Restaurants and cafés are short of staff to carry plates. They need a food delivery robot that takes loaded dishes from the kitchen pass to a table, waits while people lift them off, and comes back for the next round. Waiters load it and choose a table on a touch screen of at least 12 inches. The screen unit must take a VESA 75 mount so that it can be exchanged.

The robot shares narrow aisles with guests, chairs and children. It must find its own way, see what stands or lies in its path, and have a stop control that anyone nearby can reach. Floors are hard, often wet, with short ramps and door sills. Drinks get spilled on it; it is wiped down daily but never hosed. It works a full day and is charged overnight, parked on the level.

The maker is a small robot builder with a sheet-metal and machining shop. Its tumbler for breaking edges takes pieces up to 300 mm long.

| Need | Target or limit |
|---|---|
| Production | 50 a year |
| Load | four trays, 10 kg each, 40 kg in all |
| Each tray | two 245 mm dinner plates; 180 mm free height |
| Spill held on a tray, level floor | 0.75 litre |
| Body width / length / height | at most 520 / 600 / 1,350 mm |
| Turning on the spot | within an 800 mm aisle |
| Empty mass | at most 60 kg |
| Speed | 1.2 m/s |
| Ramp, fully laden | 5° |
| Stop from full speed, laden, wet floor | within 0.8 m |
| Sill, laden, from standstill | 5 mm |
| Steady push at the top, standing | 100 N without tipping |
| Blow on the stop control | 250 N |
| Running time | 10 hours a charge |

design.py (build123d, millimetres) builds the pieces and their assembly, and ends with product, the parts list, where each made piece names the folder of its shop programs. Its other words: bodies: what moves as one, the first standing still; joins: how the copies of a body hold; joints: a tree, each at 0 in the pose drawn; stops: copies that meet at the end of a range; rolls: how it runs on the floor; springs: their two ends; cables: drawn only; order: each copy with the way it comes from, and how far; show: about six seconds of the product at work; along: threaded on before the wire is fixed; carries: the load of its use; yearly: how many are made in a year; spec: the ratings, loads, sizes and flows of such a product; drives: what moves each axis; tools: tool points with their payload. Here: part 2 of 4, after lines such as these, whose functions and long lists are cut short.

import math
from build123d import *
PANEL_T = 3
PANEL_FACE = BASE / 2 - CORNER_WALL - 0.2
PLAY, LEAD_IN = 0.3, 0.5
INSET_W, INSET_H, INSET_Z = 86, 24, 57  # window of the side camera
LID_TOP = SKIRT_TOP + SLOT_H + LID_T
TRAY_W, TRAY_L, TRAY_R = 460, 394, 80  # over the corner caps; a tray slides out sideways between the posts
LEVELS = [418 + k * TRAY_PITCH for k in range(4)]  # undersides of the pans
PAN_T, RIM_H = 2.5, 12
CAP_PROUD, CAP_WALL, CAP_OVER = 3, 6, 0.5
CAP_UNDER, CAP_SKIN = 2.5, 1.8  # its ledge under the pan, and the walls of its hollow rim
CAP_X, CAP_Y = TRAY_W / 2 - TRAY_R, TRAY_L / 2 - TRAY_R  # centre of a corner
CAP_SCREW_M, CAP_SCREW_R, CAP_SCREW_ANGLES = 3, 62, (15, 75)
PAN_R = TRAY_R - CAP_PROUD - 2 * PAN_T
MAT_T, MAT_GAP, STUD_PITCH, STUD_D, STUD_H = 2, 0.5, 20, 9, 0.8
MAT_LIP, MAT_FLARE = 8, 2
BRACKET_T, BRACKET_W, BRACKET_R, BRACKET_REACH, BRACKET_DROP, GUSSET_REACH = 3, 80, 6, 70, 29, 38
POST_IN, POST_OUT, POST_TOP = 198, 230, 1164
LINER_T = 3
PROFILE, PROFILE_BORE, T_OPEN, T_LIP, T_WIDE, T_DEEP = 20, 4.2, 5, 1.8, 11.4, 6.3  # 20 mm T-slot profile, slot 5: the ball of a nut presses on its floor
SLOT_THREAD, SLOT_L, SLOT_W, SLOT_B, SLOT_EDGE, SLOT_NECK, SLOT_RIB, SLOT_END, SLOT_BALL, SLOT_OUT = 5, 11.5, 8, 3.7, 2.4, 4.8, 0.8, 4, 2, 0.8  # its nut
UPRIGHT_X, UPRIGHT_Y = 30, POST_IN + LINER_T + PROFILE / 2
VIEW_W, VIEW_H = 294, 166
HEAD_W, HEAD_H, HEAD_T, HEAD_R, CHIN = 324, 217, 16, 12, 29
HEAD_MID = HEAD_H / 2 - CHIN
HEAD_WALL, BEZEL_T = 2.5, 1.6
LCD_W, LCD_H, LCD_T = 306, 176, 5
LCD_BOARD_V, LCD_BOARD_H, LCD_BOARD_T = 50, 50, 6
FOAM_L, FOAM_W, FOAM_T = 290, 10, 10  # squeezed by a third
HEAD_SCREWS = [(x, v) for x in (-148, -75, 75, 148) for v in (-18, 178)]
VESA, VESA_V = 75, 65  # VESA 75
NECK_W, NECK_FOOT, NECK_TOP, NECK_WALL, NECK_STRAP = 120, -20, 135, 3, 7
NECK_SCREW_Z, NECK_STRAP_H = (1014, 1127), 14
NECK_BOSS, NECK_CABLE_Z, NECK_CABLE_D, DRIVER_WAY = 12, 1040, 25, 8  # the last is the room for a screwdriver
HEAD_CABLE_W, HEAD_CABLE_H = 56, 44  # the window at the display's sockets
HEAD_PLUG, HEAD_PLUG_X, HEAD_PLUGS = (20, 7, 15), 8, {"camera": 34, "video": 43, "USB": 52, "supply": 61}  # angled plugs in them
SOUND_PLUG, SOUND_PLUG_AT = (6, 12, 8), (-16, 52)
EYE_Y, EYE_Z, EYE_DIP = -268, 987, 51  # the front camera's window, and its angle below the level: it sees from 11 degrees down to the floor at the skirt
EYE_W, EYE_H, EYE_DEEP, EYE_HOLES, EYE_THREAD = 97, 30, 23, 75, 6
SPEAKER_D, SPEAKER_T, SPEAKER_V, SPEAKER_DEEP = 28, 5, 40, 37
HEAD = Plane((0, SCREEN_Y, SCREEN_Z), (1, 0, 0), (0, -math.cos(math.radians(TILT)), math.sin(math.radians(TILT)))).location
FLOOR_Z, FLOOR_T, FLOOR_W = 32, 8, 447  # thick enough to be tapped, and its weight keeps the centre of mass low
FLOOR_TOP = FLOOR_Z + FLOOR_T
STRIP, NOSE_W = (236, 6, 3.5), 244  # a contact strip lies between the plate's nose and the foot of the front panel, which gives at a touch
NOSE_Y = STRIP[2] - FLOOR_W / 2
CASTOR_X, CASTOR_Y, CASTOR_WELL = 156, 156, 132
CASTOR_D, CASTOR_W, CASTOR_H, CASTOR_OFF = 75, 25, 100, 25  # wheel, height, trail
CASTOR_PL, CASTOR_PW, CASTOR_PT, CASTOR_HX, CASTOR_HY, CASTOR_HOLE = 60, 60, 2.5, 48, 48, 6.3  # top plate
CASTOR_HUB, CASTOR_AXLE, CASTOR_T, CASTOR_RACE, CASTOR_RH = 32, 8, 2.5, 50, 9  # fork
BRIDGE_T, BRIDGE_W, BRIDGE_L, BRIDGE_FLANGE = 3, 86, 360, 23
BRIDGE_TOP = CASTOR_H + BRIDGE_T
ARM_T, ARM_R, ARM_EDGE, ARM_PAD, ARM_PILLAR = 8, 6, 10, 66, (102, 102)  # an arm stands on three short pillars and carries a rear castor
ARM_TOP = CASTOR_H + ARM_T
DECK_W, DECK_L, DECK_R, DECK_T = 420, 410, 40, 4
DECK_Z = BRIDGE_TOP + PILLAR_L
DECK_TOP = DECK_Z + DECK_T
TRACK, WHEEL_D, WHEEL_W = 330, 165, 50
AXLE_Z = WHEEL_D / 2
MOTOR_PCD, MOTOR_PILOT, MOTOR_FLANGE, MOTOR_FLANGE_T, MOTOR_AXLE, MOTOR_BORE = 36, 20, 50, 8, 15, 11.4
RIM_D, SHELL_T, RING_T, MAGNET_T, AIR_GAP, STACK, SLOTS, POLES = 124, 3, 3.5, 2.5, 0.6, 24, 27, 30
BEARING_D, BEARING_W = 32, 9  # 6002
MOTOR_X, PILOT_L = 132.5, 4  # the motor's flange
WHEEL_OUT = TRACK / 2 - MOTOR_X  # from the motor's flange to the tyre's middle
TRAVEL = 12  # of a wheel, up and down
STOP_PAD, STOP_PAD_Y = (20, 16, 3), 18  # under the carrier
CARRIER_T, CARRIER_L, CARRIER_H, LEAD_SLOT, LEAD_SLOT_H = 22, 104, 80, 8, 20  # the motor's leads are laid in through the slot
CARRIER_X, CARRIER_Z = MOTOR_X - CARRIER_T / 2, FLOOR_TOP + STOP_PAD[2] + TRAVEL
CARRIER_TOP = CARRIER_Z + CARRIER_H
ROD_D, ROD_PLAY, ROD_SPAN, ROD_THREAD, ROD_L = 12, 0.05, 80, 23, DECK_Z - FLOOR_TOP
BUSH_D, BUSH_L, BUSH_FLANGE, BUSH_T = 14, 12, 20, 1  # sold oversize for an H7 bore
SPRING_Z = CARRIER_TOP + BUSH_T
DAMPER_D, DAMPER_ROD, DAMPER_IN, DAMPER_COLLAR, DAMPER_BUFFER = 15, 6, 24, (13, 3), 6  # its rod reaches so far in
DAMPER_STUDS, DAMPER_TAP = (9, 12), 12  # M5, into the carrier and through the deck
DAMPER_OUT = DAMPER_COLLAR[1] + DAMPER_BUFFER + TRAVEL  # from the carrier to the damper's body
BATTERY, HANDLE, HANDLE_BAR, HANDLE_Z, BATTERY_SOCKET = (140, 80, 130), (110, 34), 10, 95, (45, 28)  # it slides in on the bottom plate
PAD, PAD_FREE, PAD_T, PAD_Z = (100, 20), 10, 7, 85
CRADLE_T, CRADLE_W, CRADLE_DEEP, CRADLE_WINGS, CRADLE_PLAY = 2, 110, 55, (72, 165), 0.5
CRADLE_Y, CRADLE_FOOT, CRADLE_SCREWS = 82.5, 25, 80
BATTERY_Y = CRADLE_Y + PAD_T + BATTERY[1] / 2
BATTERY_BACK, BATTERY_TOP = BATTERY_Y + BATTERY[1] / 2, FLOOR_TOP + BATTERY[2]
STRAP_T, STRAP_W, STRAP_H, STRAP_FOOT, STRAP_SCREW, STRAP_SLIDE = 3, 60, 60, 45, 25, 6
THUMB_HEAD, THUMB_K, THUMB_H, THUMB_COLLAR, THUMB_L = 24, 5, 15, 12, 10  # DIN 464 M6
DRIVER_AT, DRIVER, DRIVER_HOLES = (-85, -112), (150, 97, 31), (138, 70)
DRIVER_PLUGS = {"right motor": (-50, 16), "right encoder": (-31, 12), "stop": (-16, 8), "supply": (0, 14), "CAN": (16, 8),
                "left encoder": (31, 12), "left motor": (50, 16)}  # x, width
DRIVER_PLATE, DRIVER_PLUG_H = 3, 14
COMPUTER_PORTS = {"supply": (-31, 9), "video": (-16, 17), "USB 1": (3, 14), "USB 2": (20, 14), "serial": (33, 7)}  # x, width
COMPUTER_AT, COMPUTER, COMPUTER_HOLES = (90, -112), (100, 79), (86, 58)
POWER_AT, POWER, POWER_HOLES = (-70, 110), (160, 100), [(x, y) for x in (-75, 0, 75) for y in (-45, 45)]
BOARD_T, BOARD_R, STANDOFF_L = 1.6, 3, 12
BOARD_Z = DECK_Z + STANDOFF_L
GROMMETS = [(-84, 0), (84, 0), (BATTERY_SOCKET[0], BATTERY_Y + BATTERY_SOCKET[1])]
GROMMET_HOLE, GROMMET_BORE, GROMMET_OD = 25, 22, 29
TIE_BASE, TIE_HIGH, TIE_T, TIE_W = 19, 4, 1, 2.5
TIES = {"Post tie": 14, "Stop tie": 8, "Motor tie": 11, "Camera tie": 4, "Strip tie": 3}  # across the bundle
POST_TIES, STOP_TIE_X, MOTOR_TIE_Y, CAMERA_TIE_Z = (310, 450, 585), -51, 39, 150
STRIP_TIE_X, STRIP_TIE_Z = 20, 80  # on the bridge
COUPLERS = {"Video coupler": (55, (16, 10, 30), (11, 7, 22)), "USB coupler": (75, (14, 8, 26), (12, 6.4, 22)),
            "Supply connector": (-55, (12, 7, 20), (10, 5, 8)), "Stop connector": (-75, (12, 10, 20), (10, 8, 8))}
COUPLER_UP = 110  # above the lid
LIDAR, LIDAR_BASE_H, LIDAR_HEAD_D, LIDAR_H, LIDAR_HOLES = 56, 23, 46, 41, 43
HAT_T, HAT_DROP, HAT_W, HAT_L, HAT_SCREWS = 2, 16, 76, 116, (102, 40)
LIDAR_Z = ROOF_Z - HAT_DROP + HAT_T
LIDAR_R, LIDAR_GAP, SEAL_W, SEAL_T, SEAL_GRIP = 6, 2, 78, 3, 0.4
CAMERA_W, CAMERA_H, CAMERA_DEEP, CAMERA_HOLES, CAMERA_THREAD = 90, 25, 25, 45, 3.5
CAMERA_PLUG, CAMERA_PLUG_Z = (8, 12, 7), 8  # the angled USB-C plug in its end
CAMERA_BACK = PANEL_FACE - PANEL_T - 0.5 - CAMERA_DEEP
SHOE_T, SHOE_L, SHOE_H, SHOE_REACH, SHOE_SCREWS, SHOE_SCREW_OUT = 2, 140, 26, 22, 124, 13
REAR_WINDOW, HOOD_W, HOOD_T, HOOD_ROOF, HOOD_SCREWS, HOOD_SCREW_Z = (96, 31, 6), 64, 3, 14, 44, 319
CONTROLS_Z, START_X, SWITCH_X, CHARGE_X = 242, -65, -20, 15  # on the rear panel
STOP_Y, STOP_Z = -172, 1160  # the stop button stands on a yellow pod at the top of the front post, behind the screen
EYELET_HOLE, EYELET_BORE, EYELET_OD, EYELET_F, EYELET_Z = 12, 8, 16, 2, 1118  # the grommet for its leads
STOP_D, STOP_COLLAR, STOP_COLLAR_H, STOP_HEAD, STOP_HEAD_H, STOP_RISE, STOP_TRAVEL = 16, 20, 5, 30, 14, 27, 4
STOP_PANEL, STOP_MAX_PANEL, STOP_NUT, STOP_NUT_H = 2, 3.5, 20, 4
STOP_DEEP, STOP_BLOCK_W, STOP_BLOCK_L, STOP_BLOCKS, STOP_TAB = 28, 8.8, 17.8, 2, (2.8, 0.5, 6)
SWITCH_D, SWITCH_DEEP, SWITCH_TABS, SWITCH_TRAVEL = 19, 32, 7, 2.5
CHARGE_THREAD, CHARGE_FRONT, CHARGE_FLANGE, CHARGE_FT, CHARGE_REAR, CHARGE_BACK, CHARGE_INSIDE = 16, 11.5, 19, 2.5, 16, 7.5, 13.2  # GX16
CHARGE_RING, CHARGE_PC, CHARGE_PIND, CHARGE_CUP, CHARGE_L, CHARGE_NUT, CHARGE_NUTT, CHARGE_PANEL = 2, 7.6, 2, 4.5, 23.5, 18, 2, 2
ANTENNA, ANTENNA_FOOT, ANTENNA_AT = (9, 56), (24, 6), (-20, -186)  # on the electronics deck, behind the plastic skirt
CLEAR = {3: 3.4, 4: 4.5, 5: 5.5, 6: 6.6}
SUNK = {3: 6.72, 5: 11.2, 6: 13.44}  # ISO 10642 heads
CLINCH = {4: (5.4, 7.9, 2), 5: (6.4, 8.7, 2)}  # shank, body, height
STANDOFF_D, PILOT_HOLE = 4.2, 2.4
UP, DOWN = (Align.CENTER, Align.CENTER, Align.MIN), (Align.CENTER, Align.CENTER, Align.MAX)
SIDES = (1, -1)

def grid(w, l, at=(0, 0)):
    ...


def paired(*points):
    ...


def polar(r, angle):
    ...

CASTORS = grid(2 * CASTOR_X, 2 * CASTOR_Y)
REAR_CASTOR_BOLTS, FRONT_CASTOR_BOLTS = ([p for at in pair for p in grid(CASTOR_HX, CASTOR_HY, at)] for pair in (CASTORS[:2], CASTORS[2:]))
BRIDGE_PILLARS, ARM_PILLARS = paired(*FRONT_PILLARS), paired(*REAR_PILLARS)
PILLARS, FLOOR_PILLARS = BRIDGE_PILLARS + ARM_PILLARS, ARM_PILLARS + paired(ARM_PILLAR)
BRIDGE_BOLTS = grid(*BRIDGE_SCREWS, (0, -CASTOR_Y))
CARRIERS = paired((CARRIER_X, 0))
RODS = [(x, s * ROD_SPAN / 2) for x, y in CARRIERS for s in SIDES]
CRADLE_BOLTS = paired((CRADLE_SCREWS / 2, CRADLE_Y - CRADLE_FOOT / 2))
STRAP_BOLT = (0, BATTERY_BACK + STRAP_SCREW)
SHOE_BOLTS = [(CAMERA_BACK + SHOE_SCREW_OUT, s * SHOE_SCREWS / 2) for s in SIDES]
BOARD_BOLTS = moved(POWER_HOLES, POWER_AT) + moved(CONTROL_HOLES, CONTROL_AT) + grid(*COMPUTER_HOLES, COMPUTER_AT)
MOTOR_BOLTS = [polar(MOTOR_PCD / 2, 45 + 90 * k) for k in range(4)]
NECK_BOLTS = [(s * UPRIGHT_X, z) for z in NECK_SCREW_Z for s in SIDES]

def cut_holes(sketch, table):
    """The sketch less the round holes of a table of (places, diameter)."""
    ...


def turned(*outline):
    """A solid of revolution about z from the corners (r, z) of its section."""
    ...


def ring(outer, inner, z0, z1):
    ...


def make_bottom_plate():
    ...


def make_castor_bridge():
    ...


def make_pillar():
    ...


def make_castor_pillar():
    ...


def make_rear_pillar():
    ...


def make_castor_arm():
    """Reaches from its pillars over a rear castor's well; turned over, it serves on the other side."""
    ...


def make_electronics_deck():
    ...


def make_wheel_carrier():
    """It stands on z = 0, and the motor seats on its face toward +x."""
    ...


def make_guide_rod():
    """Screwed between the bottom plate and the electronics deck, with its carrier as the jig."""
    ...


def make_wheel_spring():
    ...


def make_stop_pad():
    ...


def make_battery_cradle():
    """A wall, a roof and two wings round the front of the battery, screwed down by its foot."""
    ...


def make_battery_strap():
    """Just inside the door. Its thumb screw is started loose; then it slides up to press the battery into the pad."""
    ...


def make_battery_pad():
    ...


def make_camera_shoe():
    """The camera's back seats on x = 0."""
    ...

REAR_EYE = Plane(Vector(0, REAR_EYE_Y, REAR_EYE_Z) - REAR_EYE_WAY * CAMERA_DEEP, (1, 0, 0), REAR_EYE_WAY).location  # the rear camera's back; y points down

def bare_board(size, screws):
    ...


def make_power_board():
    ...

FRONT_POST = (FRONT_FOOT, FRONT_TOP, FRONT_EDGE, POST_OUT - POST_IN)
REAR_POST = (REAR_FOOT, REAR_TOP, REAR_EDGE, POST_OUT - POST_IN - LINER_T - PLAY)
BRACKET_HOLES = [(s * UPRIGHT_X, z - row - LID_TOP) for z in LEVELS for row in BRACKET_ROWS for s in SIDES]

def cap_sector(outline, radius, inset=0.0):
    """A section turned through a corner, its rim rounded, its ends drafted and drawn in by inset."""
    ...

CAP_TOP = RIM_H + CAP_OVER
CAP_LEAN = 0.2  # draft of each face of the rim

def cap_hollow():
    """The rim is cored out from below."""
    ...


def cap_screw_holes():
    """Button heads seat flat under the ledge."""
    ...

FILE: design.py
def make_tray_cap():
    """About the centre of its curve; the pan lies on z = 0."""
    inner, ledge = TRAY_R - CAP_WALL, CAP_SCREW_R - 7
    with BuildPart() as cap:
        add(cap_sector([(ledge, -CAP_UNDER), (TRAY_R, -CAP_UNDER), (TRAY_R - CAP_LEAN, CAP_TOP), (inner + CAP_LEAN, CAP_TOP), (inner, 0), (ledge + 0.1, 0)], 1))
        add(cap_hollow(), mode=Mode.SUBTRACT)
        add(cap_screw_holes(), mode=Mode.SUBTRACT)
    return cap.part


MAT_R = PAN_R - MAT_GAP


def stud_places():
    rise = STUD_PITCH * math.sin(math.radians(60))
    places = [((i + j % 2 / 2) * STUD_PITCH, j * rise) for j in range(-12, 13) for i in range(-12, 13)]
    return [(x, y) for x, y in places if math.hypot(max(abs(x) - CAP_X, 0), max(abs(y) - CAP_Y, 0)) < MAT_R - STUD_D]


def mat_body(inset):
    """The outside of the mat or, inset by its thickness, the room within its lip."""
    with BuildPart() as body:
        for z in (inset, MAT_LIP):
            r = MAT_R - inset + MAT_FLARE * z / MAT_LIP
            with BuildSketch(Plane.XY.offset(z)):
                RectangleRounded(2 * (CAP_X + r), 2 * (CAP_Y + r), r)
        loft(ruled=True)
    return body.part


def make_tray_mat():
    with BuildPart() as mat:
        add(mat_body(0))
        add(mat_body(MAT_T), mode=Mode.SUBTRACT)
        with Locations(Plane.XY.offset(MAT_T)), Locations(*stud_places()):
            Cylinder(STUD_D / 2, STUD_H, align=UP)
    return mat.part


# ---------------------------------------------------------------- head; y runs up the screen, whose face is z = 0

BACK_IN = HEAD_WALL - HEAD_T  # inner face of the screen's back
LCD_BACK = -BEZEL_T - LCD_T
VESA_BOLTS = grid(VESA, VESA, (0, VESA_V))


def make_bezel():
    with BuildPart() as bezel:
        with BuildSketch(), Locations((0, HEAD_MID)):
            RectangleRounded(HEAD_W, HEAD_H, HEAD_R)
        extrude(amount=-HEAD_T)
        fillet(bezel.edges().group_by(Axis.Z)[-1], 2)
        with BuildSketch(Plane.XY.offset(-BEZEL_T)):
            with Locations((0, HEAD_MID)):
                RectangleRounded(HEAD_W - 2 * HEAD_WALL, HEAD_H - 2 * HEAD_WALL, HEAD_R - HEAD_WALL)
        extrude(amount=-HEAD_T, mode=Mode.SUBTRACT)
        with BuildSketch(Plane.XY.offset(-BEZEL_T)), Locations((0, VIEW_H / 2)):  # a fence locates the display
            Rectangle(LCD_W + 5, LCD_H + 5)
            Rectangle(LCD_W + 1, LCD_H + 1, mode=Mode.SUBTRACT)
        extrude(amount=-LCD_T)
        with Locations(Plane.XY.offset(BACK_IN)), Locations(*HEAD_SCREWS):
            Cylinder(3.5, -BEZEL_T - BACK_IN, align=UP)
            Cylinder(PILOT_HOLE / 2, 9, align=UP, mode=Mode.SUBTRACT)
        with Locations((0, VIEW_H / 2)):
            Box(VIEW_W + 2 * PLAY, VIEW_H + 2 * PLAY, 2 * BEZEL_T, mode=Mode.SUBTRACT)
    return bezel.part


def screen_back_outline():
    edge = HEAD_WALL + 2 * PLAY
    with BuildSketch() as outline:
        with Locations((0, HEAD_MID)):
            RectangleRounded(HEAD_W - 2 * edge, HEAD_H - 2 * edge, HEAD_R - edge)
        with Locations((0, LCD_BOARD_V)):
            RectangleRounded(HEAD_CABLE_W + 2, HEAD_CABLE_H + 2, 6, mode=Mode.SUBTRACT)
    return cut_holes(outline.sketch, [(VESA_BOLTS, CLINCH[4][0]), (HEAD_SCREWS, CLEAR[3])])


def make_screen_back():
    with BuildPart() as back:
        extrude(screen_back_outline(), HEAD_WALL)
    return back.part


def foam_outline():
    with BuildSketch() as outline:
        RectangleRounded(FOAM_L, FOAM_W, 1)
    return outline.sketch


def make_display_foam():
    with BuildPart() as foam:
        extrude(foam_outline(), FOAM_T)
    return foam.part


EYE_WAY = Vector(0, *polar(1, 180 + EYE_DIP))
EYE = Plane(Vector(0, EYE_Y, EYE_Z) - EYE_WAY * EYE_DEEP, (1, 0, 0), EYE_WAY).location  # the front camera's back


def make_neck():
    """A wedge between the screen's back and the front post, with the camera hanging through its foot to look ahead and down under the screen."""
    post = Plane(HEAD.inverse() * Plane((0, -POST_OUT - PLAY, 0), (-1, 0, 0), (0, 1, 0)).location)
    eye = Plane(HEAD.inverse() * EYE)
    mid, high, web, side = (NECK_FOOT + NECK_TOP) / 2, NECK_TOP - NECK_FOOT, -HEAD_T - NECK_WALL, NECK_W / 2 - NECK_WALL
    reach = POST_OUT + PLAY - UPRIGHT_Y - PROFILE / 2
    with BuildPart() as neck:
        with BuildSketch(Plane.XY.offset(-HEAD_T)), Locations((0, mid)):
            RectangleRounded(NECK_W, high, 10)
        extrude(amount=-100)
        split(bisect_by=post, keep=Keep.BOTTOM)
        with BuildSketch(Plane.XY.offset(web)), Locations((0, mid)):
            RectangleRounded(2 * side, high - 2 * NECK_WALL, 10 - NECK_WALL)
        extrude(amount=-100, mode=Mode.SUBTRACT)
        with BuildSketch(post), Locations(*[(0, z) for z in NECK_SCREW_Z]):  # cross straps, whose bosses pass the cover and seat on the uprights
            Rectangle(2 * side + 2, NECK_STRAP_H)
        extrude(amount=-NECK_STRAP)
        with Locations(post), Locations(*NECK_BOLTS):
            Cylinder(NECK_BOSS / 2, reach, align=UP)
            with Locations((0, 0, reach)):
                Cylinder(3, 10, align=DOWN, mode=Mode.SUBTRACT)  # for M5 inserts
        with BuildSketch(eye):  # the camera's shelf
            Rectangle(2 * side + 2, CAMERA_PLUG[1] + 2)
            Rectangle(EYE_W - 4, EYE_H + 3)
            with GridLocations(EYE_HOLES, 0, 2, 1):
                Circle(CLEAR[4] / 2, mode=Mode.SUBTRACT)
        extrude(amount=-NECK_WALL)
        with Locations(eye.offset(-NECK_WALL)), GridLocations(EYE_HOLES, 0, 2, 1):  # the way to its screws, past the lower strap
            Cylinder(DRIVER_WAY / 2, 2 * EYE_DEEP, align=DOWN, mode=Mode.SUBTRACT)
        with BuildSketch(eye):  # its way in, and a notch in the side wall through which its plug is pushed and drawn
            SlotOverall(EYE_W + 1, EYE_H + 1)
            Rectangle(side - PLAY, EYE_H + 1, align=(Align.MIN, Align.CENTER))
            Rectangle(NECK_W, CAMERA_PLUG[1] + 4, align=(Align.MIN, Align.CENTER))
        extrude(amount=2 * EYE_DEEP, mode=Mode.SUBTRACT)
        with BuildSketch(Plane.XY.offset(web)):
            with Locations(*VESA_BOLTS):
                Circle(CLEAR[4] / 2)
            with Locations((0, LCD_BOARD_V)):
                RectangleRounded(HEAD_CABLE_W, HEAD_CABLE_H, 5)
        extrude(amount=NECK_WALL, mode=Mode.SUBTRACT)
        for s in SIDES:  # a seat and a grille for each loudspeaker
            wall = Plane((s * side, SPEAKER_V, -SPEAKER_DEEP), (0, 1, 0), (-s, 0, 0))
            with BuildSketch(wall):
                Circle(SPEAKER_D / 2 + 2)
                Circle(SPEAKER_D / 2 + PLAY, mode=Mode.SUBTRACT)
            extrude(amount=2)
            with BuildSketch(wall):
                for v, long in ((-8, 13), (-4, 20), (0, 22), (4, 20), (8, 13)):
                    with Locations((v, 0)):
                        SlotOverall(long, 2.2, rotation=90)
            extrude(amount=-NECK_WALL, mode=Mode.SUBTRACT)
    return neck.part


# ---------------------------------------------------------------- bought: hub motor; z is its axis, its flange seats on z = 0

HUB_IN, HUB_OUT = WHEEL_OUT - WHEEL_W / 2 + 3, WHEEL_OUT + WHEEL_W / 2 - 2
MAGNET_R = RIM_D / 2 - RING_T
STATOR_R = MAGNET_R - MAGNET_T - AIR_GAP
YOKE_R = STATOR_R - 16
BEARING_Z = (HUB_IN, HUB_OUT - 2 - BEARING_W)


def make_motor_axle():
    a, low, high = MOTOR_AXLE / 2, BEARING_Z[0] + BEARING_W, BEARING_Z[1]
    with BuildPart() as axle:
        add(turned((MOTOR_BORE / 2, -PILOT_L), (MOTOR_PILOT / 2 - 0.5, -PILOT_L), (MOTOR_PILOT / 2 - 0.03, 0.5 - PILOT_L), (MOTOR_PILOT / 2 - 0.03, 0), (MOTOR_FLANGE / 2, 0),
                   (MOTOR_FLANGE / 2, MOTOR_FLANGE_T), (a + 2, MOTOR_FLANGE_T), (a + 2, HUB_IN), (a, HUB_IN), (a, low), (a + 2, low), (a + 2, WHEEL_OUT - 2), (YOKE_R - 6, WHEEL_OUT - 2),
                   (YOKE_R - 6, WHEEL_OUT + 2), (a + 2, WHEEL_OUT + 2), (a + 2, high), (a, high), (a, high + BEARING_W), (0, high + BEARING_W), (0, WHEEL_OUT - 4), (MOTOR_BORE / 2, WHEEL_OUT - 4)))
        with Locations(*MOTOR_BOLTS):
            Cylinder(3, MOTOR_FLANGE_T, align=UP, mode=Mode.SUBTRACT)
    return axle.part


def make_motor_stator():
    with BuildPart() as stator:
        with BuildSketch(Plane.XY.offset(WHEEL_OUT - STACK / 2)):
            Circle(STATOR_R)
            Circle(YOKE_R - 6, mode=Mode.SUBTRACT)
            with PolarLocations(0, SLOTS):
                slot = [(YOKE_R, 2), (STATOR_R - 2, 3.6), (STATOR_R - 1.5, 1), (STATOR_R + 1, 1)]
                Polygon(*[(r, -w) for r, w in slot], *reversed(slot), align=None, mode=Mode.SUBTRACT)
        extrude(amount=STACK)
    return stator.part


def make_motor_winding():
    with BuildPart() as winding:
        for z in (WHEEL_OUT - STACK / 2 - 4, WHEEL_OUT + STACK / 2):
            add(ring(2 * STATOR_R - 5, 2 * YOKE_R, z, z + 4))
        with PolarLocations(YOKE_R + 7, SLOTS), Locations((0, 0, WHEEL_OUT)):
            Box(11, 3.8, STACK)
    return winding.part


def make_motor_encoder():
    return ring(2 * YOKE_R - 14, 26, WHEEL_OUT - 5, WHEEL_OUT - 2)


def make_motor_hub():
    r, seat, low, high = RIM_D / 2, BEARING_D / 2, BEARING_Z[0] + BEARING_W, BEARING_Z[1]
    return turned((0, HUB_OUT), (r, HUB_OUT), (r, HUB_OUT - SHELL_T), (seat + 4, HUB_OUT - SHELL_T),
                  (seat + 3, high), (seat, high), (seat, high + BEARING_W), (seat - 2, high + BEARING_W), (seat - 2, HUB_OUT - 1.5), (0, HUB_OUT - 1.5))


def make_motor_cover():
    r, seat = RIM_D / 2, BEARING_D / 2
    return turned((seat, HUB_IN), (r, HUB_IN), (r, HUB_IN + SHELL_T), (seat + 4, HUB_IN + SHELL_T), (seat + 3, HUB_IN + BEARING_W), (seat, HUB_IN + BEARING_W))


def make_motor_back_iron():
    """The steel rim between hub and cover, which carries the tyre and closes the magnets' flux."""
    return ring(RIM_D, 2 * MAGNET_R, HUB_IN + SHELL_T, HUB_OUT - SHELL_T)


def make_motor_magnets():
    with BuildPart() as magnets:
        add(ring(2 * MAGNET_R, 2 * (MAGNET_R - MAGNET_T), WHEEL_OUT - STACK / 2, WHEEL_OUT + STACK / 2))
        with PolarLocations(MAGNET_R - MAGNET_T, POLES), Locations((0, 0, WHEEL_OUT)):
            Box(2 * MAGNET_T - 1, 1, STACK, mode=Mode.SUBTRACT)
    return magnets.part


def make_motor_inner_ring():
    return ring(20.4, MOTOR_AXLE, 0, BEARING_W)


def make_motor_outer_ring():
    return ring(BEARING_D, 20.6, 0, BEARING_W)


def make_tyre():
    with BuildPart() as tyre:
        with BuildSketch(Plane.XZ) as section:
            with Locations((RIM_D / 2, WHEEL_OUT)):
                Rectangle((WHEEL_D - RIM_D) / 2, WHEEL_W, align=(Align.MIN, Align.CENTER))
            fillet(section.vertices().group_by(Axis.X)[-1], 9)
            with Locations(*[(WHEEL_D / 2, WHEEL_OUT + z) for z in (-12, -4, 4, 12)]):
                Rectangle(4, 2, mode=Mode.SUBTRACT)
        revolve(axis=Axis.Z)
    return tyre.part


# ---------------------------------------------------------------- bought: swivel castor; its plate seats on z = 0 and its wheel trails toward -x

def make_castor_plate():
    with BuildPart() as plate:
        with Locations((0, 0, -CASTOR_PT / 2)):
            Box(CASTOR_PL, CASTOR_PW, CASTOR_PT)
        fillet(plate.edges().filter_by(Axis.Z), 2.5 * CASTOR_PT)
        with GridLocations(CASTOR_HX, CASTOR_HY, 2, 2):
            Hole(CASTOR_HOLE / 2)
        with Locations((0, 0, -CASTOR_PT)):  # upper ball race
            Cone(0.36 * CASTOR_RACE, 0.46 * CASTOR_RACE, 0.45 * CASTOR_RH, rotation=(180, 0, 0), align=(Align.CENTER, Align.CENTER, Align.MIN))
        floor = CASTOR_PT + CASTOR_RH + CASTOR_T
        with Locations((0, 0, -floor / 2 - 0.2)):  # king pin, riveted under the fork
            Cylinder(CASTOR_AXLE / 2 + 1, floor + 0.4 - CASTOR_PT)
        with Locations((0, 0, -floor - 0.2)):
            Cone(0.8 * CASTOR_AXLE + 1, 0.6 * CASTOR_AXLE, 0.3 * CASTOR_AXLE, rotation=(180, 0, 0), align=(Align.CENTER, Align.CENTER, Align.MIN))
        Cylinder(0.8 * CASTOR_AXLE, CASTOR_PT, mode=Mode.SUBTRACT)  # the pin's head lies sunk in the plate
    return plate.part


def make_castor_fork():
    top, axle = -CASTOR_PT - CASTOR_RH, CASTOR_D / 2 - CASTOR_H
    with BuildPart() as fork:
        with BuildSketch(Plane.YZ):  # bent sheet: a crown and two legs
            with Locations((0, top - CASTOR_H)):
                RectangleRounded(CASTOR_HUB + 2 * CASTOR_T, 2 * CASTOR_H, 2.5 * CASTOR_T)
                RectangleRounded(CASTOR_HUB, 2 * CASTOR_H - 2 * CASTOR_T, 1.5 * CASTOR_T, mode=Mode.SUBTRACT)
        extrude(amount=2 * CASTOR_D, both=True)
        with BuildSketch(Plane.XZ):  # outline from the side
            with Locations((-CASTOR_OFF, axle)):
                Circle(1.3 * CASTOR_AXLE)
            with Locations((0, top - CASTOR_RH / 2)):
                Rectangle(CASTOR_RACE, CASTOR_RH)
            make_hull()
        extrude(amount=CASTOR_D, both=True, mode=Mode.INTERSECT)
        with Locations((0, 0, top)):  # lower ball race
            Cone(CASTOR_RACE / 2, 0.46 * CASTOR_RACE, 0.5 * CASTOR_RH, align=(Align.CENTER, Align.CENTER, Align.MIN))
        with Locations((0, 0, top)):
            Cylinder(CASTOR_AXLE / 2 + 1.1, 3 * CASTOR_RH, mode=Mode.SUBTRACT)
        with Locations(Location((-CASTOR_OFF, 0, axle), (90, 0, 0))):
            Cylinder(CASTOR_AXLE / 2, CASTOR_HUB + 2 * CASTOR_T + 1.6 * CASTOR_AXLE)
        for side in (-1, 1):  # bolt head and nut
            with BuildSketch(Plane((-CASTOR_OFF, side * (CASTOR_HUB / 2 + CASTOR_T), axle), (1, 0, 0), (0, side, 0))):
                RegularPolygon(0.8 * CASTOR_AXLE, 6, major_radius=False)
            extrude(amount=0.65 * CASTOR_AXLE)
    return fork.part


def make_castor_wheel():
    with BuildPart() as wheel:
        with Locations(Location((-CASTOR_OFF, 0, CASTOR_D / 2 - CASTOR_H), (90, 0, 0))):
            Cylinder(CASTOR_D / 2, CASTOR_W)
        fillet(wheel.edges().filter_by(GeomType.CIRCLE), 0.16 * CASTOR_W)
        for side in (-1, 1):
            with Locations(Location((-CASTOR_OFF, side * CASTOR_W / 2, CASTOR_D / 2 - CASTOR_H), (90, 0, 0))):
                Cylinder(0.38 * CASTOR_D, 0.06 * CASTOR_W, mode=Mode.SUBTRACT)  # the rim lies in from the tread
                Cylinder(0.33 * CASTOR_D, 0.6 * CASTOR_W, mode=Mode.SUBTRACT)
        with Locations(Location((-CASTOR_OFF, 0, CASTOR_D / 2 - CASTOR_H), (90, 0, 0))):
            Cylinder(0.9 * CASTOR_AXLE + 2, CASTOR_HUB - 0.4)
            Cylinder(CASTOR_AXLE / 2 + 0.1, 2 * CASTOR_HUB, mode=Mode.SUBTRACT)
    return wheel.part


# ---------------------------------------------------------------- bought: damper; its rod seats on z = 0

def make_damper_body():
    top, bore, floor = DECK_Z - CARRIER_TOP, DAMPER_ROD / 2 + 0.05, DAMPER_OUT + DAMPER_IN + TRAVEL + 2
    return turned((bore, DAMPER_OUT), (DAMPER_D / 2, DAMPER_OUT), (DAMPER_D / 2, top), (2.5, top), (2.5, top + DAMPER_STUDS[1] - LEAD_IN),
                  (2.5 - LEAD_IN, top + DAMPER_STUDS[1]), (0, top + DAMPER_STUDS[1]), (0, floor), (bore, floor))


def make_damper_rod():
    with BuildPart() as rod:
        with BuildSketch():
            RegularPolygon(DAMPER_COLLAR[0] / 2, 6, major_radius=False)
        extrude(amount=DAMPER_COLLAR[1])
        Cylinder(DAMPER_ROD / 2, DAMPER_OUT + DAMPER_IN, align=UP)
        Cylinder(2.5, DAMPER_STUDS[0], align=DOWN)
        chamfer(rod.edges().group_by(Axis.Z)[0], LEAD_IN)
    return rod.part


def make_damper_buffer():
    return ring(DAMPER_D, DAMPER_ROD, DAMPER_COLLAR[1], DAMPER_COLLAR[1] + DAMPER_BUFFER)


# ---------------------------------------------------------------- bought: electrics

def make_battery():
    with BuildPart() as pack:
        Box(*BATTERY, align=UP)
        fillet(pack.edges(), 4)
        with BuildSketch(Plane.XY.offset(HANDLE_Z)), Locations((0, BATTERY[1] / 2)):  # handle
            RectangleRounded(HANDLE[0], 2 * HANDLE[1], 14)
            RectangleRounded(HANDLE[0] - 2 * HANDLE_BAR, 2 * (HANDLE[1] - HANDLE_BAR), 4, mode=Mode.SUBTRACT)
        extrude(amount=HANDLE_BAR * 1.5)
    return pack.part


def make_motor_driver():
    w, l, h = DRIVER
    with BuildPart() as driver:
        with BuildSketch():
            RectangleRounded(w, l, 3)
            with GridLocations(*DRIVER_HOLES, 2, 2):
                Circle(CLEAR[4] / 2, mode=Mode.SUBTRACT)
        extrude(amount=DRIVER_PLATE)
        with Locations((0, -6, 0)):
            Box(w - 26, l - 12, h, align=UP)
            with Locations((0, 0, h)), GridLocations(8, 0, 14, 1):  # cooling fins
                Box(5, l, 12, mode=Mode.SUBTRACT)
        for x, wide in DRIVER_PLUGS.values():  # keyed plugs in their sockets
            with Locations((x, l / 2 - 6, DRIVER_PLATE)):
                Box(wide, 12, DRIVER_PLUG_H, align=UP)
    return driver.part


def make_computer():
    w, l = COMPUTER
    with BuildPart() as computer:
        add(bare_board(COMPUTER, grid(*COMPUTER_HOLES)))
        with Locations((0, -10, BOARD_T)):  # module, heat sink and fan
            Box(70, 45, 8, align=UP)
            Box(58, 39, 26, align=UP)
            with Locations((0, 0, 26)):
                Cylinder(17, 12, mode=Mode.SUBTRACT)
                Cylinder(7, 6, align=DOWN)
        for x, wide in COMPUTER_PORTS.values():
            with Locations((x, l / 2 - 8, BOARD_T)):
                Box(wide, 18, 15, align=UP)
    return computer.part


def make_lidar():
    with BuildPart() as lidar:
        with BuildSketch():
            RectangleRounded(LIDAR, LIDAR, LIDAR_R)
        extrude(amount=LIDAR_BASE_H)
        Cylinder(LIDAR_HEAD_D / 2, LIDAR_H, align=UP)
        fillet(lidar.edges().group_by(Axis.Z)[-1], 2)
        with GridLocations(LIDAR_HOLES, LIDAR_HOLES, 2, 2):
            Cylinder(1.5, 6, align=UP, mode=Mode.SUBTRACT)
    return lidar.part


def stereo_camera(w, h, deep, holes, m, thread_deep):
    """Its back is z = 0; it looks along z."""
    with BuildPart() as camera:
        with BuildSketch():
            SlotOverall(w, h)
        extrude(amount=deep)
        with BuildSketch(Plane.XY.offset(deep)):  # the window lies in a rim
            SlotOverall(w - 9, h - 6)
        extrude(amount=-0.6, mode=Mode.SUBTRACT)
        with GridLocations(holes, 0, 2, 1):
            Cylinder(m / 2, thread_deep, align=UP, mode=Mode.SUBTRACT)
        with Locations(((w + CAMERA_PLUG[0]) / 2 - 1, 0, CAMERA_PLUG_Z)):
            Box(CAMERA_PLUG[0] + 2, *CAMERA_PLUG[1:])
    return camera.part


def make_depth_camera():
    return stereo_camera(CAMERA_W, CAMERA_H, CAMERA_DEEP, CAMERA_HOLES, 3, CAMERA_THREAD)


def make_front_camera():
    return stereo_camera(EYE_W, EYE_H, EYE_DEEP, EYE_HOLES, 4, EYE_THREAD)


def make_contact_strip():
    """It sticks on z = 0."""
    with BuildPart() as strip:
        Box(*STRIP, align=UP)
        fillet(strip.edges().filter_by(Axis.X).group_by(Axis.Z)[-1], 2)
    return strip.part


def coupler(name):
    """With the plugs in it, which run along y; it sticks on z = 0."""
    x, (w, h, long), (plug_w, plug_h, plug_l) = COUPLERS[name]
    with BuildPart() as pair:
        Box(w, long, h, align=UP)
        with Locations((0, 0, h / 2)):
            Box(plug_w, long + 2 * plug_l, plug_h)
        fillet(pair.edges().filter_by(Axis.Y), 1)
    return pair.part


def make_display():
    with BuildPart() as display:
        with Locations((0, VIEW_H / 2, LCD_BACK)):
            Box(LCD_W, LCD_H, LCD_T, align=UP)
            Box(VIEW_W - 0.8, VIEW_H - 0.8, -LCD_BACK - 0.3, align=UP)  # touch glass
        with Locations((0, LCD_BOARD_V, LCD_BACK)):  # its video, sound and USB board
            Box(56, LCD_BOARD_H, LCD_BOARD_T, align=DOWN)
        with Locations((0, 0, LCD_BACK - LCD_BOARD_T)):  # keyed plugs in their sockets
            with Locations(*[(HEAD_PLUG_X, v) for v in HEAD_PLUGS.values()]):
                Box(*HEAD_PLUG, align=DOWN)
            with Locations(SOUND_PLUG_AT):
                Box(*SOUND_PLUG, align=DOWN)
    return display.part


def make_loudspeaker():
    r = SPEAKER_D / 2
    return turned((r - 2, 0), (r, 0), (r, 2.5), (8, 3), (8, SPEAKER_T), (0, SPEAKER_T), (0, 1), (4, 2))


def make_antenna():
    with BuildPart() as antenna:
        for d, high in (ANTENNA_FOOT, ANTENNA):
            Cylinder(d / 2, high, align=UP)
        fillet(antenna.edges().group_by(Axis.Z)[-1], 3)
    return antenna.part


# On the stop pod and the rear panel, whose outer faces are z = 0; for the charging socket it is the panel's inner face.

def make_stop_body():
    with BuildPart() as body:
        Cylinder(STOP_COLLAR / 2, STOP_COLLAR_H, align=(Align.CENTER, Align.CENTER, Align.MIN))
        fillet(body.edges().group_by(Axis.Z)[-1], 1.2)
        Cylinder(STOP_D / 2, STOP_MAX_PANEL + STOP_NUT_H + 2, rotation=(180, 0, 0), align=(Align.CENTER, Align.CENTER, Align.MIN))
        with Locations((0, 0, STOP_COLLAR_H)):
            Cylinder(0.41 * STOP_D + 0.15, 2 * STOP_TRAVEL + 2, mode=Mode.SUBTRACT)  # the head's stem slides here
    return body.part


def make_stop_head():
    with BuildPart() as head:
        with Locations((0, 0, STOP_RISE - STOP_HEAD_H / 2)):
            Cylinder(STOP_HEAD / 2, STOP_HEAD_H)
        fillet(head.edges().group_by(Axis.Z)[-1], 0.5 * STOP_HEAD_H)
        fillet(head.edges().group_by(Axis.Z)[0], 1.5)
        with Locations((0, 0, STOP_COLLAR_H - 0.8)):
            Cylinder(0.41 * STOP_D, STOP_RISE - STOP_COLLAR_H - 2, align=(Align.CENTER, Align.CENTER, Align.MIN))
        with BuildSketch(Plane.XY.offset(STOP_RISE)):  # arrows that show the way to turn
            for a in (0, 120, 240):
                SlotArc(CenterArc((0, 0), 0.19 * STOP_HEAD, a, 60), 0.035 * STOP_HEAD)
                with Locations(Location((0.19 * STOP_HEAD * math.cos(math.radians(a)), 0.19 * STOP_HEAD * math.sin(math.radians(a)), 0), (0, 0, a + 30))):
                    RegularPolygon(0.07 * STOP_HEAD, 3)
        extrude(amount=-0.7, mode=Mode.SUBTRACT)
    return head.part


def make_stop_nut():
    with BuildPart() as nut:
        with Locations((0, 0, -STOP_PANEL - STOP_NUT_H / 2)):
            Cylinder(STOP_NUT / 2, STOP_NUT_H)
            with PolarLocations(STOP_NUT / 2, 12):
                Cylinder(0.05 * STOP_NUT, STOP_NUT_H, mode=Mode.SUBTRACT)
            Cylinder(STOP_D / 2, STOP_NUT_H, mode=Mode.SUBTRACT)
    return nut.part

def make_stop_contacts():
    top = -STOP_MAX_PANEL - STOP_NUT_H - 2
    with BuildPart() as contacts:
        with Locations((0, 0, top - 3)):
            Box(STOP_COLLAR, STOP_COLLAR, 6)  # coupling on the body's end
        fillet(contacts.edges().filter_by(Axis.Z), 2)
        with Locations((0, 0, (top - 6 - STOP_DEEP) / 2)):
            with GridLocations(STOP_BLOCK_W, 0, STOP_BLOCKS, 1):
                Box(STOP_BLOCK_W - 0.3, STOP_BLOCK_L, STOP_DEEP + top - 6)
        with Locations((0, 0, -STOP_DEEP)), GridLocations(STOP_BLOCK_W, STOP_BLOCK_L - 1.6 * STOP_TAB[0], STOP_BLOCKS, 2):
            Box(*STOP_TAB, align=DOWN)  # solder tabs
    return contacts.part


def make_switch_body():
    with BuildPart() as body:
        add(turned((0, -SWITCH_DEEP + 6), (SWITCH_D / 2, -SWITCH_DEEP + 6), (SWITCH_D / 2, 0), (11, 0), (11, 1), (10, 2), (7.1, 2), (7.1, -4), (0, -4)))
        with Locations((0, 0, -SWITCH_DEEP)), GridLocations(SWITCH_TABS, 0, 2, 1):
            Box(0.8, 2.8, 6, align=UP)
    return body.part


def make_switch_button():
    return turned((0, -1.5), (7, -1.5), (7, 2), (0, 2))


def make_switch_nut():
    return hex_nut(SWITCH_D, 22, 3)


def make_charge_shell():
    with BuildPart() as shell:
        with BuildSketch(Plane.XY.offset(-CHARGE_BACK)):
            Circle(CHARGE_REAR / 2)
        extrude(amount=CHARGE_BACK)
        with BuildSketch(Plane.XY.offset(-CHARGE_FT)):
            Circle(CHARGE_FLANGE / 2)
        extrude(amount=CHARGE_FT)
        with BuildSketch():
            Circle(CHARGE_THREAD / 2)
        extrude(amount=CHARGE_FRONT)
        chamfer(shell.faces().sort_by(Axis.Z)[-1].edges(), 0.4)
        Cylinder(CHARGE_INSIDE / 2, 3 * CHARGE_L, mode=Mode.SUBTRACT)
        with Locations((0, CHARGE_INSIDE / 2, 0)):  # the slot for the plug's key
            Box(2.2, 1.2, CHARGE_FRONT + 1, align=(Align.CENTER, Align.CENTER, Align.MIN), mode=Mode.SUBTRACT)
    return shell.part


def make_charge_insert():
    with BuildPart() as insert:
        with Locations((0, 0, -CHARGE_BACK)):
            Cylinder(CHARGE_INSIDE / 2 - 0.03, CHARGE_BACK + 1, align=(Align.CENTER, Align.CENTER, Align.MIN))
        with PolarLocations(CHARGE_PC / 2, CHARGE_RING, start_angle=90 + 180 / CHARGE_RING):
            Cylinder(CHARGE_PIND / 2 + 0.03, 3 * CHARGE_L, mode=Mode.SUBTRACT)
    return insert.part


def make_charge_pins():
    with BuildPart() as pins:
        with BuildSketch(Plane.XY.offset(-CHARGE_BACK - CHARGE_CUP)):
            with PolarLocations(CHARGE_PC / 2, CHARGE_RING, start_angle=90 + 180 / CHARGE_RING):
                Circle(CHARGE_PIND / 2)
        extrude(amount=CHARGE_L - 2)
        chamfer(pins.faces().group_by(Axis.Z)[-1].edges(), 0.2 * CHARGE_PIND)
        with BuildSketch(Plane.XY.offset(-CHARGE_BACK - CHARGE_CUP)):  # hollow ends for the solder
            with PolarLocations(CHARGE_PC / 2, CHARGE_RING, start_angle=90 + 180 / CHARGE_RING):
                Circle(0.32 * CHARGE_PIND)
        extrude(amount=CHARGE_CUP - 0.5, mode=Mode.SUBTRACT)
    return pins.part


def make_charge_nut():
    with BuildPart() as nut:
        with BuildSketch(Plane.XY.offset(CHARGE_PANEL)):
            RegularPolygon(CHARGE_NUT / 2, 6, major_radius=False)
            Circle(CHARGE_THREAD / 2 + 0.04, mode=Mode.SUBTRACT)
        extrude(amount=CHARGE_NUTT)
    return nut.part


# ---------------------------------------------------------------- bought: fasteners

def hex_nut(d, flats, high):
    with BuildPart() as nut:
        with BuildSketch():
            RegularPolygon(flats / 2, 6, major_radius=False)
            Circle(d / 2, mode=Mode.SUBTRACT)
        extrude(amount=high)
    return nut.part


def lock_nut(d):
    flats, hexagon, high = {5: (8, 4.7, 6.2), 6: (10, 5.2, 7)}[d]
    with BuildPart() as nut:
        add(hex_nut(d, flats, hexagon))
        add(ring(flats - 0.6, d, hexagon, high))
    return nut.part


def make_thumb_screw():
    with BuildPart() as thumb:
        add(turned((0, -THUMB_L), (2.4, -THUMB_L), (3, 0.6 - THUMB_L), (3, 0), (THUMB_COLLAR / 2, 0), (THUMB_COLLAR / 2, THUMB_H - THUMB_K),
                   (THUMB_HEAD / 2, THUMB_H - THUMB_K), (THUMB_HEAD / 2, THUMB_H), (0, THUMB_H)))
        with Locations((0, 0, THUMB_H)), PolarLocations(THUMB_HEAD / 2, 60):
            Box(0.6, 0.6, THUMB_K, rotation=(0, 0, 45), align=DOWN, mode=Mode.SUBTRACT)  # straight knurl
    return thumb.part


def tie_reach(name):
    """From the face that a tie's mount sticks on to the middle of its bundle."""
    return TIE_HIGH + TIE_T + TIES[name] / 2


def cable_tie(name):
    """On its self-adhesive mount; the bundle runs along y."""
    r = TIES[name] / 2
    with BuildPart() as tie:
        with BuildSketch():
            RectangleRounded(TIE_BASE, TIE_BASE, 2)
        extrude(amount=1.5)
        Box(8, 8, TIE_HIGH + TIE_T / 2, align=UP)
        with BuildSketch(Plane.XZ), Locations((0, tie_reach(name))):
            Circle(r + TIE_T)
            Circle(r, mode=Mode.SUBTRACT)
        extrude(amount=TIE_W / 2, both=True)
    return tie.part


def screw(standard, d, length):
    """Its head bears on z = 0, or is sunk flush with it, and its shank points to -z."""
    r, tip = d / 2, min(0.12 * d, 0.6)
    shank = [(0, -length), (r - tip, -length), (r, tip - length)]
    if standard == "ISO4762":
        wide = {3: 5.5, 4: 7, 6: 10}[d] / 2
        head, top, key = [(r, 0), (wide, 0), (wide, 0.9 * d), (wide - 0.1 * d, d)], d, {3: 2.5, 4: 3, 6: 5}[d]
    elif standard == "ISO7380":
        wide, top, key = {3: 2.85, 4: 3.8, 5: 4.75, 6: 5.25}[d], 0.55 * d, {3: 2, 4: 2.5, 5: 3, 6: 4}[d]
        head = [(r, 0), (wide, 0), (wide, 0.15 * top), (0.9 * wide, 0.42 * top), (0.68 * wide, 0.78 * top), (0.44 * wide, top)]
    elif standard == "ISO10642":
        head, top, key = [(r, r - SUNK[d] / 2), (SUNK[d] / 2, 0)], 0, {3: 2, 5: 3, 6: 4}[d]
    elif standard == "ROD":
        return turned(*shank, (r, -tip), (r - tip, 0), (0, 0))
    else:
        shank = [(0, -length), (0.3, -length), (r, 2.3 - length)]
        head, top, key = [(r, 0), (2.75, 0), (2.75, 1.4), (1.8, 2.4)], 2.4, 2
    with BuildPart() as part:
        add(turned(*shank, *head, (0, top)))
        with BuildSketch(Plane.XY.offset(top)):
            RegularPolygon(key / 2, 6, major_radius=False)
        extrude(amount=-0.36 * d, mode=Mode.SUBTRACT)
    return part.part


def clinch_nut(d):
    shank, body, high = CLINCH[d]
    return turned((d / 2, -0.9), (shank / 2, -0.9), (shank / 2, 0), (body / 2, 0), (body / 2, high), (d / 2, high))


def make_slot_nut():
    low = SLOT_W / 2 - (SLOT_B - SLOT_EDGE)  # half the width of the underside, between 45 degree bevels
    with BuildPart() as nut:
        with BuildSketch(Plane.YZ.offset(-SLOT_END)):
            with BuildLine():
                Polyline((-SLOT_W / 2, 0), (-SLOT_W / 2, -SLOT_EDGE), (-low, -SLOT_B), (low, -SLOT_B), (SLOT_W / 2, -SLOT_EDGE), (SLOT_W / 2, 0),
                         (SLOT_NECK / 2, 0), (SLOT_NECK / 2, SLOT_RIB), (-SLOT_NECK / 2, SLOT_RIB), (-SLOT_NECK / 2, 0), close=True)
            make_face()
        extrude(amount=SLOT_L)
        with Locations((SLOT_L - SLOT_END - SLOT_BALL / 2 - 0.6, 0, SLOT_BALL / 2 - SLOT_B - SLOT_OUT)):
            Sphere(SLOT_BALL / 2)  # the sprung ball, which presses on the groove's floor
        Cylinder(SLOT_THREAD / 2, 4 * SLOT_B, mode=Mode.SUBTRACT)
    return nut.part


def make_bush():
    r, bore = BUSH_D / 2, ROD_D / 2
    return turned((bore, BUSH_T - BUSH_L), (r - 0.5, BUSH_T - BUSH_L), (r, BUSH_T - BUSH_L + 0.8), (r, 0), (BUSH_FLANGE / 2, 0), (BUSH_FLANGE / 2, BUSH_T), (bore + 0.3, BUSH_T), (bore, BUSH_T - 0.3))


def make_stop_grommet():
    """The liner lies between z = 0 and its thickness."""
    with BuildPart() as grommet:
        with Locations((0, 0, -EYELET_F / 2), (0, 0, LINER_T + EYELET_F / 2)):
            Cylinder(EYELET_OD / 2, EYELET_F)
        fillet(grommet.edges(), 0.4 * EYELET_F)
        Cylinder(EYELET_HOLE / 2, LINER_T, align=UP)
        Hole(EYELET_BORE / 2)
    return grommet.part


def make_grommet():
    """Its four legs snap under the deck, whose top is z = 0."""
    r, bore, lip, foot = GROMMET_HOLE / 2 - 0.05, GROMMET_BORE / 2, GROMMET_OD / 2, -DECK_T - 4
    with BuildPart() as grommet:
        add(turned((bore, 0.8), (bore + 0.7, 1.5), (lip - 0.5, 1.5), (lip, 1), (lip, 0), (r, 0), (r, -DECK_T), (r + 0.5, -DECK_T), (r - 0.3, foot), (bore, foot)))
        with PolarLocations(r, 4, 45):
            Box(4, 1.5, -foot, align=DOWN, mode=Mode.SUBTRACT)
    return grommet.part


# ---------------------------------------------------------------- the dishes that it carries

DINNER, DESSERT, SAUCER, PLATTER, CHINA = (245, 22), (186, 13), (150, 11), (230, 16), 4  # across, high; thickness


def dish(d, high):
    r = d / 2
    with BuildPart() as plate:
        with BuildSketch(Plane.XZ):
            with BuildLine():
                Polyline((0.62 * r, CHINA), (0, CHINA), (0, 0), (0.64 * r, 0))
                TangentArc((0.64 * r, 0), (r, high - 3), tangent=(1, 0.3))
                Polyline((r, high - 3), (r, high), (r - 4, high))
                TangentArc((0.62 * r, CHINA), (r - 4, high), tangent=(1, 0.25))
            make_face()
        revolve(axis=Axis.Z)
    return plate.part


def make_platter():
    w, high = PLATTER
    with BuildPart() as platter:
        for low, wide, top, mode in ((0, w - 50, w, Mode.ADD), (CHINA, w - 54, w - 10, Mode.SUBTRACT)):
            for z, size in ((low, wide), (high, top)):
                with BuildSketch(Plane.XY.offset(z)):
                    RectangleRounded(size, size, 0.38 * size)
            loft(ruled=True, mode=mode)
    return platter.part


def heap(foot, wide, high):
    with BuildPart() as food:
        with BuildSketch(Plane.XZ):
            with BuildLine():
                Polyline((0, high), (0, 0), (foot / 2, 0), (wide / 2, 11))
                Spline((wide / 2, 11), (0.3 * wide, 0.75 * high), (0, high), tangents=((-1, 1.2), (-1, 0)))
            make_face()
        revolve(axis=Axis.Z)
    return food.part


def make_cake():
    return turned((0, 0), (47, 0), (46, 52), (41, 60), (0, 62))


def make_cake_slice():
    with BuildPart() as piece:
        Box(44, 80, 42, align=UP)
        fillet(piece.edges().group_by(Axis.Z)[-1], 4)
    return piece.part


def make_burger():
    return turned((0, 0), (44, 0), (50, 6), (50, 17), (53, 20), (53, 31), (56, 34), (50, 40), (52, 48), (47, 62), (35, 73), (18, 79), (0, 80))


# ---------------------------------------------------------------- places

def at(point, way=(0, 0, 1), x=None):
    """A place whose z axis points the given way."""
    return Plane(point, x or ((0, 1, 0) if way[0] else (1, 0, 0)), way).location


def above(points, z):
    return [Pos(x, y, z) for x, y in points]


def below(points, z):
    return [at((x, y, z), (0, 0, -1)) for x, y in points]


def post_place(side, y):
    """Flat pieces of the rear (1) or front (-1) post, facing outward."""
    return at((0, side * y, LID_TOP), (0, side, 0), (-side, 0, 0))


def on_post(side, y, points, facing=-1):
    return [post_place(side, y) * at((x, up, 0), (0, 0, facing)) for x, up in points]


def on_rear_panel(x):
    return at((x, PANEL_FACE, CONTROLS_Z), (0, 1, 0), (-1, 0, 0))


def facing(angle):
    """A skirt panel; 0 is the front."""
    return Rot(0, 0, angle) * at((0, PANEL_T - PANEL_FACE, 0), (0, -1, 0))


HALF_TURN = {1: Location(), -1: Rot(0, 0, 180)}
MOTORS = [HALF_TURN[s] * at((MOTOR_X, 0, AXLE_Z), (1, 0, 0)) for s in SIDES]
SLOT_SEATS = [at((x, s * (POST_IN - BRACKET_T), LID_TOP + up), (0, -s, 0)) for s in SIDES for x, up in BRACKET_HOLES]
SIDE_EYE, STOP_PLACE = at((CAMERA_BACK, 0, INSET_Z), (1, 0, 0)), Pos(0, STOP_Y, STOP_Z)
COUPLER_PLACES = {name: on_post(-1, POST_IN + LINER_T, [(x, COUPLER_UP)], 1)[0] for name, (x, *sizes) in COUPLERS.items()}
BRIDGE_FRONT = -CASTOR_Y - BRIDGE_W / 2
POSTS = ((-1, FRONT_POST), (1, REAR_POST))
MAT_TOPS = [z + PAN_T + MAT_T + STUD_H for z in LEVELS]
DINNER_PLATES = [(122, -67, 3), (-122, 55, 3), (122, 56, 2), (-93, -68, 2)]  # x, y, level
DESSERT_PLATES = [(70, -72, 1), (-136, 30, 1)]
SAUCER_AT, PLATTER_AT, BURGER_AT, FRIES_AT = (71, 97, 1), (65, -3, 0), (66, 32, 0), (82, -54, 0)


def served(place, lift=0, turn=0):
    return Location((place[0], place[1], MAT_TOPS[place[2]] + lift), turn)


# Each screw: standard, thread, length. Those in metal that have no lock nut are set with medium thread locker, but for the door's and those that touch ABS,
# which it would craze: cap screws (0.2 N m), corner screws and pegs have a dry nylon patch.
SCREWS = {"Castor screw": ("ISO7380", 6, 16), "Rear castor screw": ("ISO7380", 6, 10), "Bridge screw": ("ISO4762", 6, 10), "Pillar screw": ("ISO4762", 6, 16),
          "Rear pillar screw": ("ISO7380", 6, 20), "Pillar stud": ("ROD", 6, 30), "Deck screw": ("ISO10642", 6, 16), "Cradle screw": ("ISO4762", 6, 10),
          "Arm screw": ("ISO4762", 6, 20), "Motor screw": ("ISO4762", 6, 30), "Rod foot screw": ("ISO7380", 6, 20), "Rod top screw": ("ISO4762", 6, 25),
          "Bracket screw": ("ISO4762", 4, 8), "Eye screw": ("ISO7380", 4, 8), "Hood screw": ("TAPPING", 2.9, 13),
          "Driver screw": ("ISO4762", 4, 10), "Hat screw": ("ISO7380", 4, 6), "Board screw": ("ISO4762", 3, 6), "Shoe screw": ("ISO7380", 3, 5),
          "Sensor screw": ("ISO7380", 3, 6), "Corner screw": ("ISO7380", 4, 10), "Corner peg": ("ISO7380", 4, 8), "Block screw": ("ISO7380", 4, 16), "Door screw": ("ISO7380", 4, 12),
          "Lid screw": ("ISO10642", 5, 40), "Upright screw": ("ISO7380", 5, 20), "Gusset screw": ("ISO7380", 5, 16), "Slot screw": ("ISO7380", 5, 12),
          "Tray screw": ("ISO10642", 3, 6), "Cap screw": ("ISO7380", CAP_SCREW_M, 5), "Cover screw": ("TAPPING", 2.9, 13), "Pod screw": ("TAPPING", 2.9, 13),
          "Bezel screw": ("TAPPING", 2.9, 9.5), "VESA screw": ("ISO7380", 4, 8), "Neck screw": ("ISO7380", 5, 30)}

if __name__ == "__main__":
    def copies(shape, places):
        return [place * shape for place in places]

    def screws(name, places):
        return copies(screw(*SCREWS[name]), places)

    trailing = [place * Rot(0, 0, -90) for place in above(CASTORS, CASTOR_H)]
    stud = SCREWS["Pillar stud"][2]
    bearing_places = [m * Pos(0, 0, z) for m in MOTORS for z in BEARING_Z]
    assembly = Compound(children=[
        Pos(0, 0, FLOOR_Z) * make_bottom_plate(),  # Bottom plate-1
        Pos(0, -CASTOR_Y, FLOOR_TOP) * make_castor_bridge(),  # Castor bridge-1
        *screws("Bridge screw", above(BRIDGE_BOLTS, FLOOR_TOP + BRIDGE_T)),  # Bridge screw
        *copies(make_castor_plate(), above(CASTORS, CASTOR_H)),  # Castor plate
        *copies(make_castor_fork(), trailing),  # Castor fork
        *copies(make_castor_wheel(), trailing),  # Castor wheel
        *screws("Castor screw", below(FRONT_CASTOR_BOLTS, CASTOR_H - CASTOR_PT)),  # Castor screw
        *copies(lock_nut(6), above(FRONT_CASTOR_BOLTS, BRIDGE_TOP)),  # Castor nut
        *screws("Rear castor screw", below(REAR_CASTOR_BOLTS, CASTOR_H - CASTOR_PT)),  # Rear castor screw
        *copies(make_pillar(), above(BRIDGE_PILLARS, BRIDGE_TOP) + above(PILLARS, DECK_TOP)),  # Pillar
        *screws("Pillar screw", below(BRIDGE_PILLARS, CASTOR_H)),  # Pillar screw
        *copies(make_castor_pillar(), above(FLOOR_PILLARS, FLOOR_TOP)),  # Castor pillar
        *screws("Rear pillar screw", below(FLOOR_PILLARS, FLOOR_Z)),  # Rear pillar screw
        *copies(make_castor_arm(), [Pos(0, 0, CASTOR_H), Location((0, 0, ARM_TOP), (0, 180, 0))]),  # Castor arm
        *screws("Arm screw", above(paired(ARM_PILLAR), ARM_TOP)),  # Arm screw
        *copies(make_rear_pillar(), above(ARM_PILLARS, ARM_TOP)),  # Rear pillar
        *screws("Pillar stud", above(PILLARS, DECK_Z + (DECK_T + stud) / 2) + above(ARM_PILLARS, CASTOR_H + (ARM_T + stud) / 2)),  # Pillar stud
        at((0, NOSE_Y, FLOOR_Z + FLOOR_T / 2), (0, -1, 0)) * make_contact_strip(),  # Contact strip-1
        at((STRIP_TIE_X, BRIDGE_FRONT, STRIP_TIE_Z), (0, -1, 0)) * cable_tie("Strip tie"),  # Strip tie-1
        *copies(make_guide_rod(), above(RODS, FLOOR_TOP)),  # Guide rod
        *screws("Rod foot screw", below(RODS, FLOOR_Z)),  # Rod foot screw
        *screws("Rod top screw", above(RODS, DECK_TOP)),  # Rod top screw
        *copies(make_stop_pad(), above([(x, s * STOP_PAD_Y) for x, y in CARRIERS for s in SIDES], FLOOR_TOP)),  # Stop pad
        *copies(make_wheel_carrier(), [HALF_TURN[s] * Pos(CARRIER_X, 0, CARRIER_Z) for s in SIDES]),  # Wheel carrier
        *copies(make_bush(), [place for rod in RODS for place in above([rod], CARRIER_TOP) + below([rod], CARRIER_Z)]),  # Bush
        *copies(make_wheel_spring(), above(RODS, SPRING_Z)),  # Wheel spring
        *copies(make_damper_body(), above(CARRIERS, CARRIER_TOP)),  # Damper body
        *copies(make_damper_rod(), above(CARRIERS, CARRIER_TOP)),  # Damper rod
        *copies(make_damper_buffer(), above(CARRIERS, CARRIER_TOP)),  # Damper buffer
        *copies(lock_nut(5), above(CARRIERS, DECK_TOP)),  # Damper nut
        *copies(make_motor_axle(), MOTORS),  # Motor axle
        *copies(make_motor_stator(), MOTORS),  # Motor stator
        *copies(make_motor_winding(), MOTORS),  # Motor winding
        *copies(make_motor_encoder(), MOTORS),  # Motor encoder
        *copies(make_motor_inner_ring(), bearing_places),  # Motor inner ring
        *copies(make_motor_outer_ring(), bearing_places),  # Motor outer ring
        *copies(make_motor_hub(), MOTORS),  # Motor hub
        *copies(make_motor_cover(), MOTORS),  # Motor cover
        *copies(make_motor_back_iron(), MOTORS),  # Motor back iron
        *copies(make_motor_magnets(), MOTORS),  # Motor magnets
        *copies(make_tyre(), MOTORS),  # Tyre
        *screws("Motor screw", [m * place for m in MOTORS for place in below(MOTOR_BOLTS, -CARRIER_T)]),  # Motor screw
        make_battery_cradle(),  # Battery cradle-1
        *screws("Cradle screw", above(CRADLE_BOLTS, FLOOR_TOP + CRADLE_T)),  # Cradle screw
        at((0, CRADLE_Y, PAD_Z), (0, 1, 0)) * make_battery_pad(),  # Battery pad-1
        Pos(0, BATTERY_Y, FLOOR_TOP) * make_battery(),  # Battery-1
        Pos(0, BATTERY_BACK, FLOOR_TOP) * make_battery_strap(),  # Battery strap-1
        Pos(*STRAP_BOLT, FLOOR_TOP + STRAP_T) * make_thumb_screw(),  # Thumb screw-1
        Pos(CAMERA_BACK, 0, FLOOR_TOP) * make_camera_shoe(),  # Camera shoe-1
        *screws("Bracket screw", above(SHOE_BOLTS, FLOOR_TOP + SHOE_T)),  # Bracket screw
        *copies(make_depth_camera(), [SIDE_EYE, REAR_EYE]),  # Depth camera
        *screws("Shoe screw", [at((CAMERA_BACK - SHOE_T, s * CAMERA_HOLES / 2, INSET_Z), (-1, 0, 0)) for s in SIDES]),  # Shoe screw
        *screws("Sensor screw", [REAR_EYE * place for place in below(paired((CAMERA_HOLES / 2, 0)), -HOOD_T)]),  # Sensor screw
        *screws("Sensor screw", below(grid(LIDAR_HOLES, LIDAR_HOLES), LIDAR_Z - HAT_T)),  # Sensor screw
        Pos(0, 0, DECK_Z) * make_electronics_deck(),  # Electronics deck-1
        *copies(make_grommet(), above(GROMMETS, DECK_TOP)),  # Grommet
        *copies(cable_tie("Motor tie"), below([(x, MOTOR_TIE_Y) for x, y in GROMMETS[:2]], DECK_Z)),  # Motor tie
        *copies(clinch_nut(4), below(grid(*DRIVER_HOLES, DRIVER_AT), DECK_Z)),  # Driver nut
        *copies(ring(STANDOFF_D, 3, 0, STANDOFF_L), above(BOARD_BOLTS, DECK_Z)),  # Standoff
        Pos(*DRIVER_AT, DECK_TOP) * make_motor_driver(),  # Motor driver-1
        *screws("Driver screw", above(grid(*DRIVER_HOLES, DRIVER_AT), DECK_TOP + DRIVER_PLATE)),  # Driver screw
        Pos(*POWER_AT, BOARD_Z) * make_power_board(),  # Power board-1
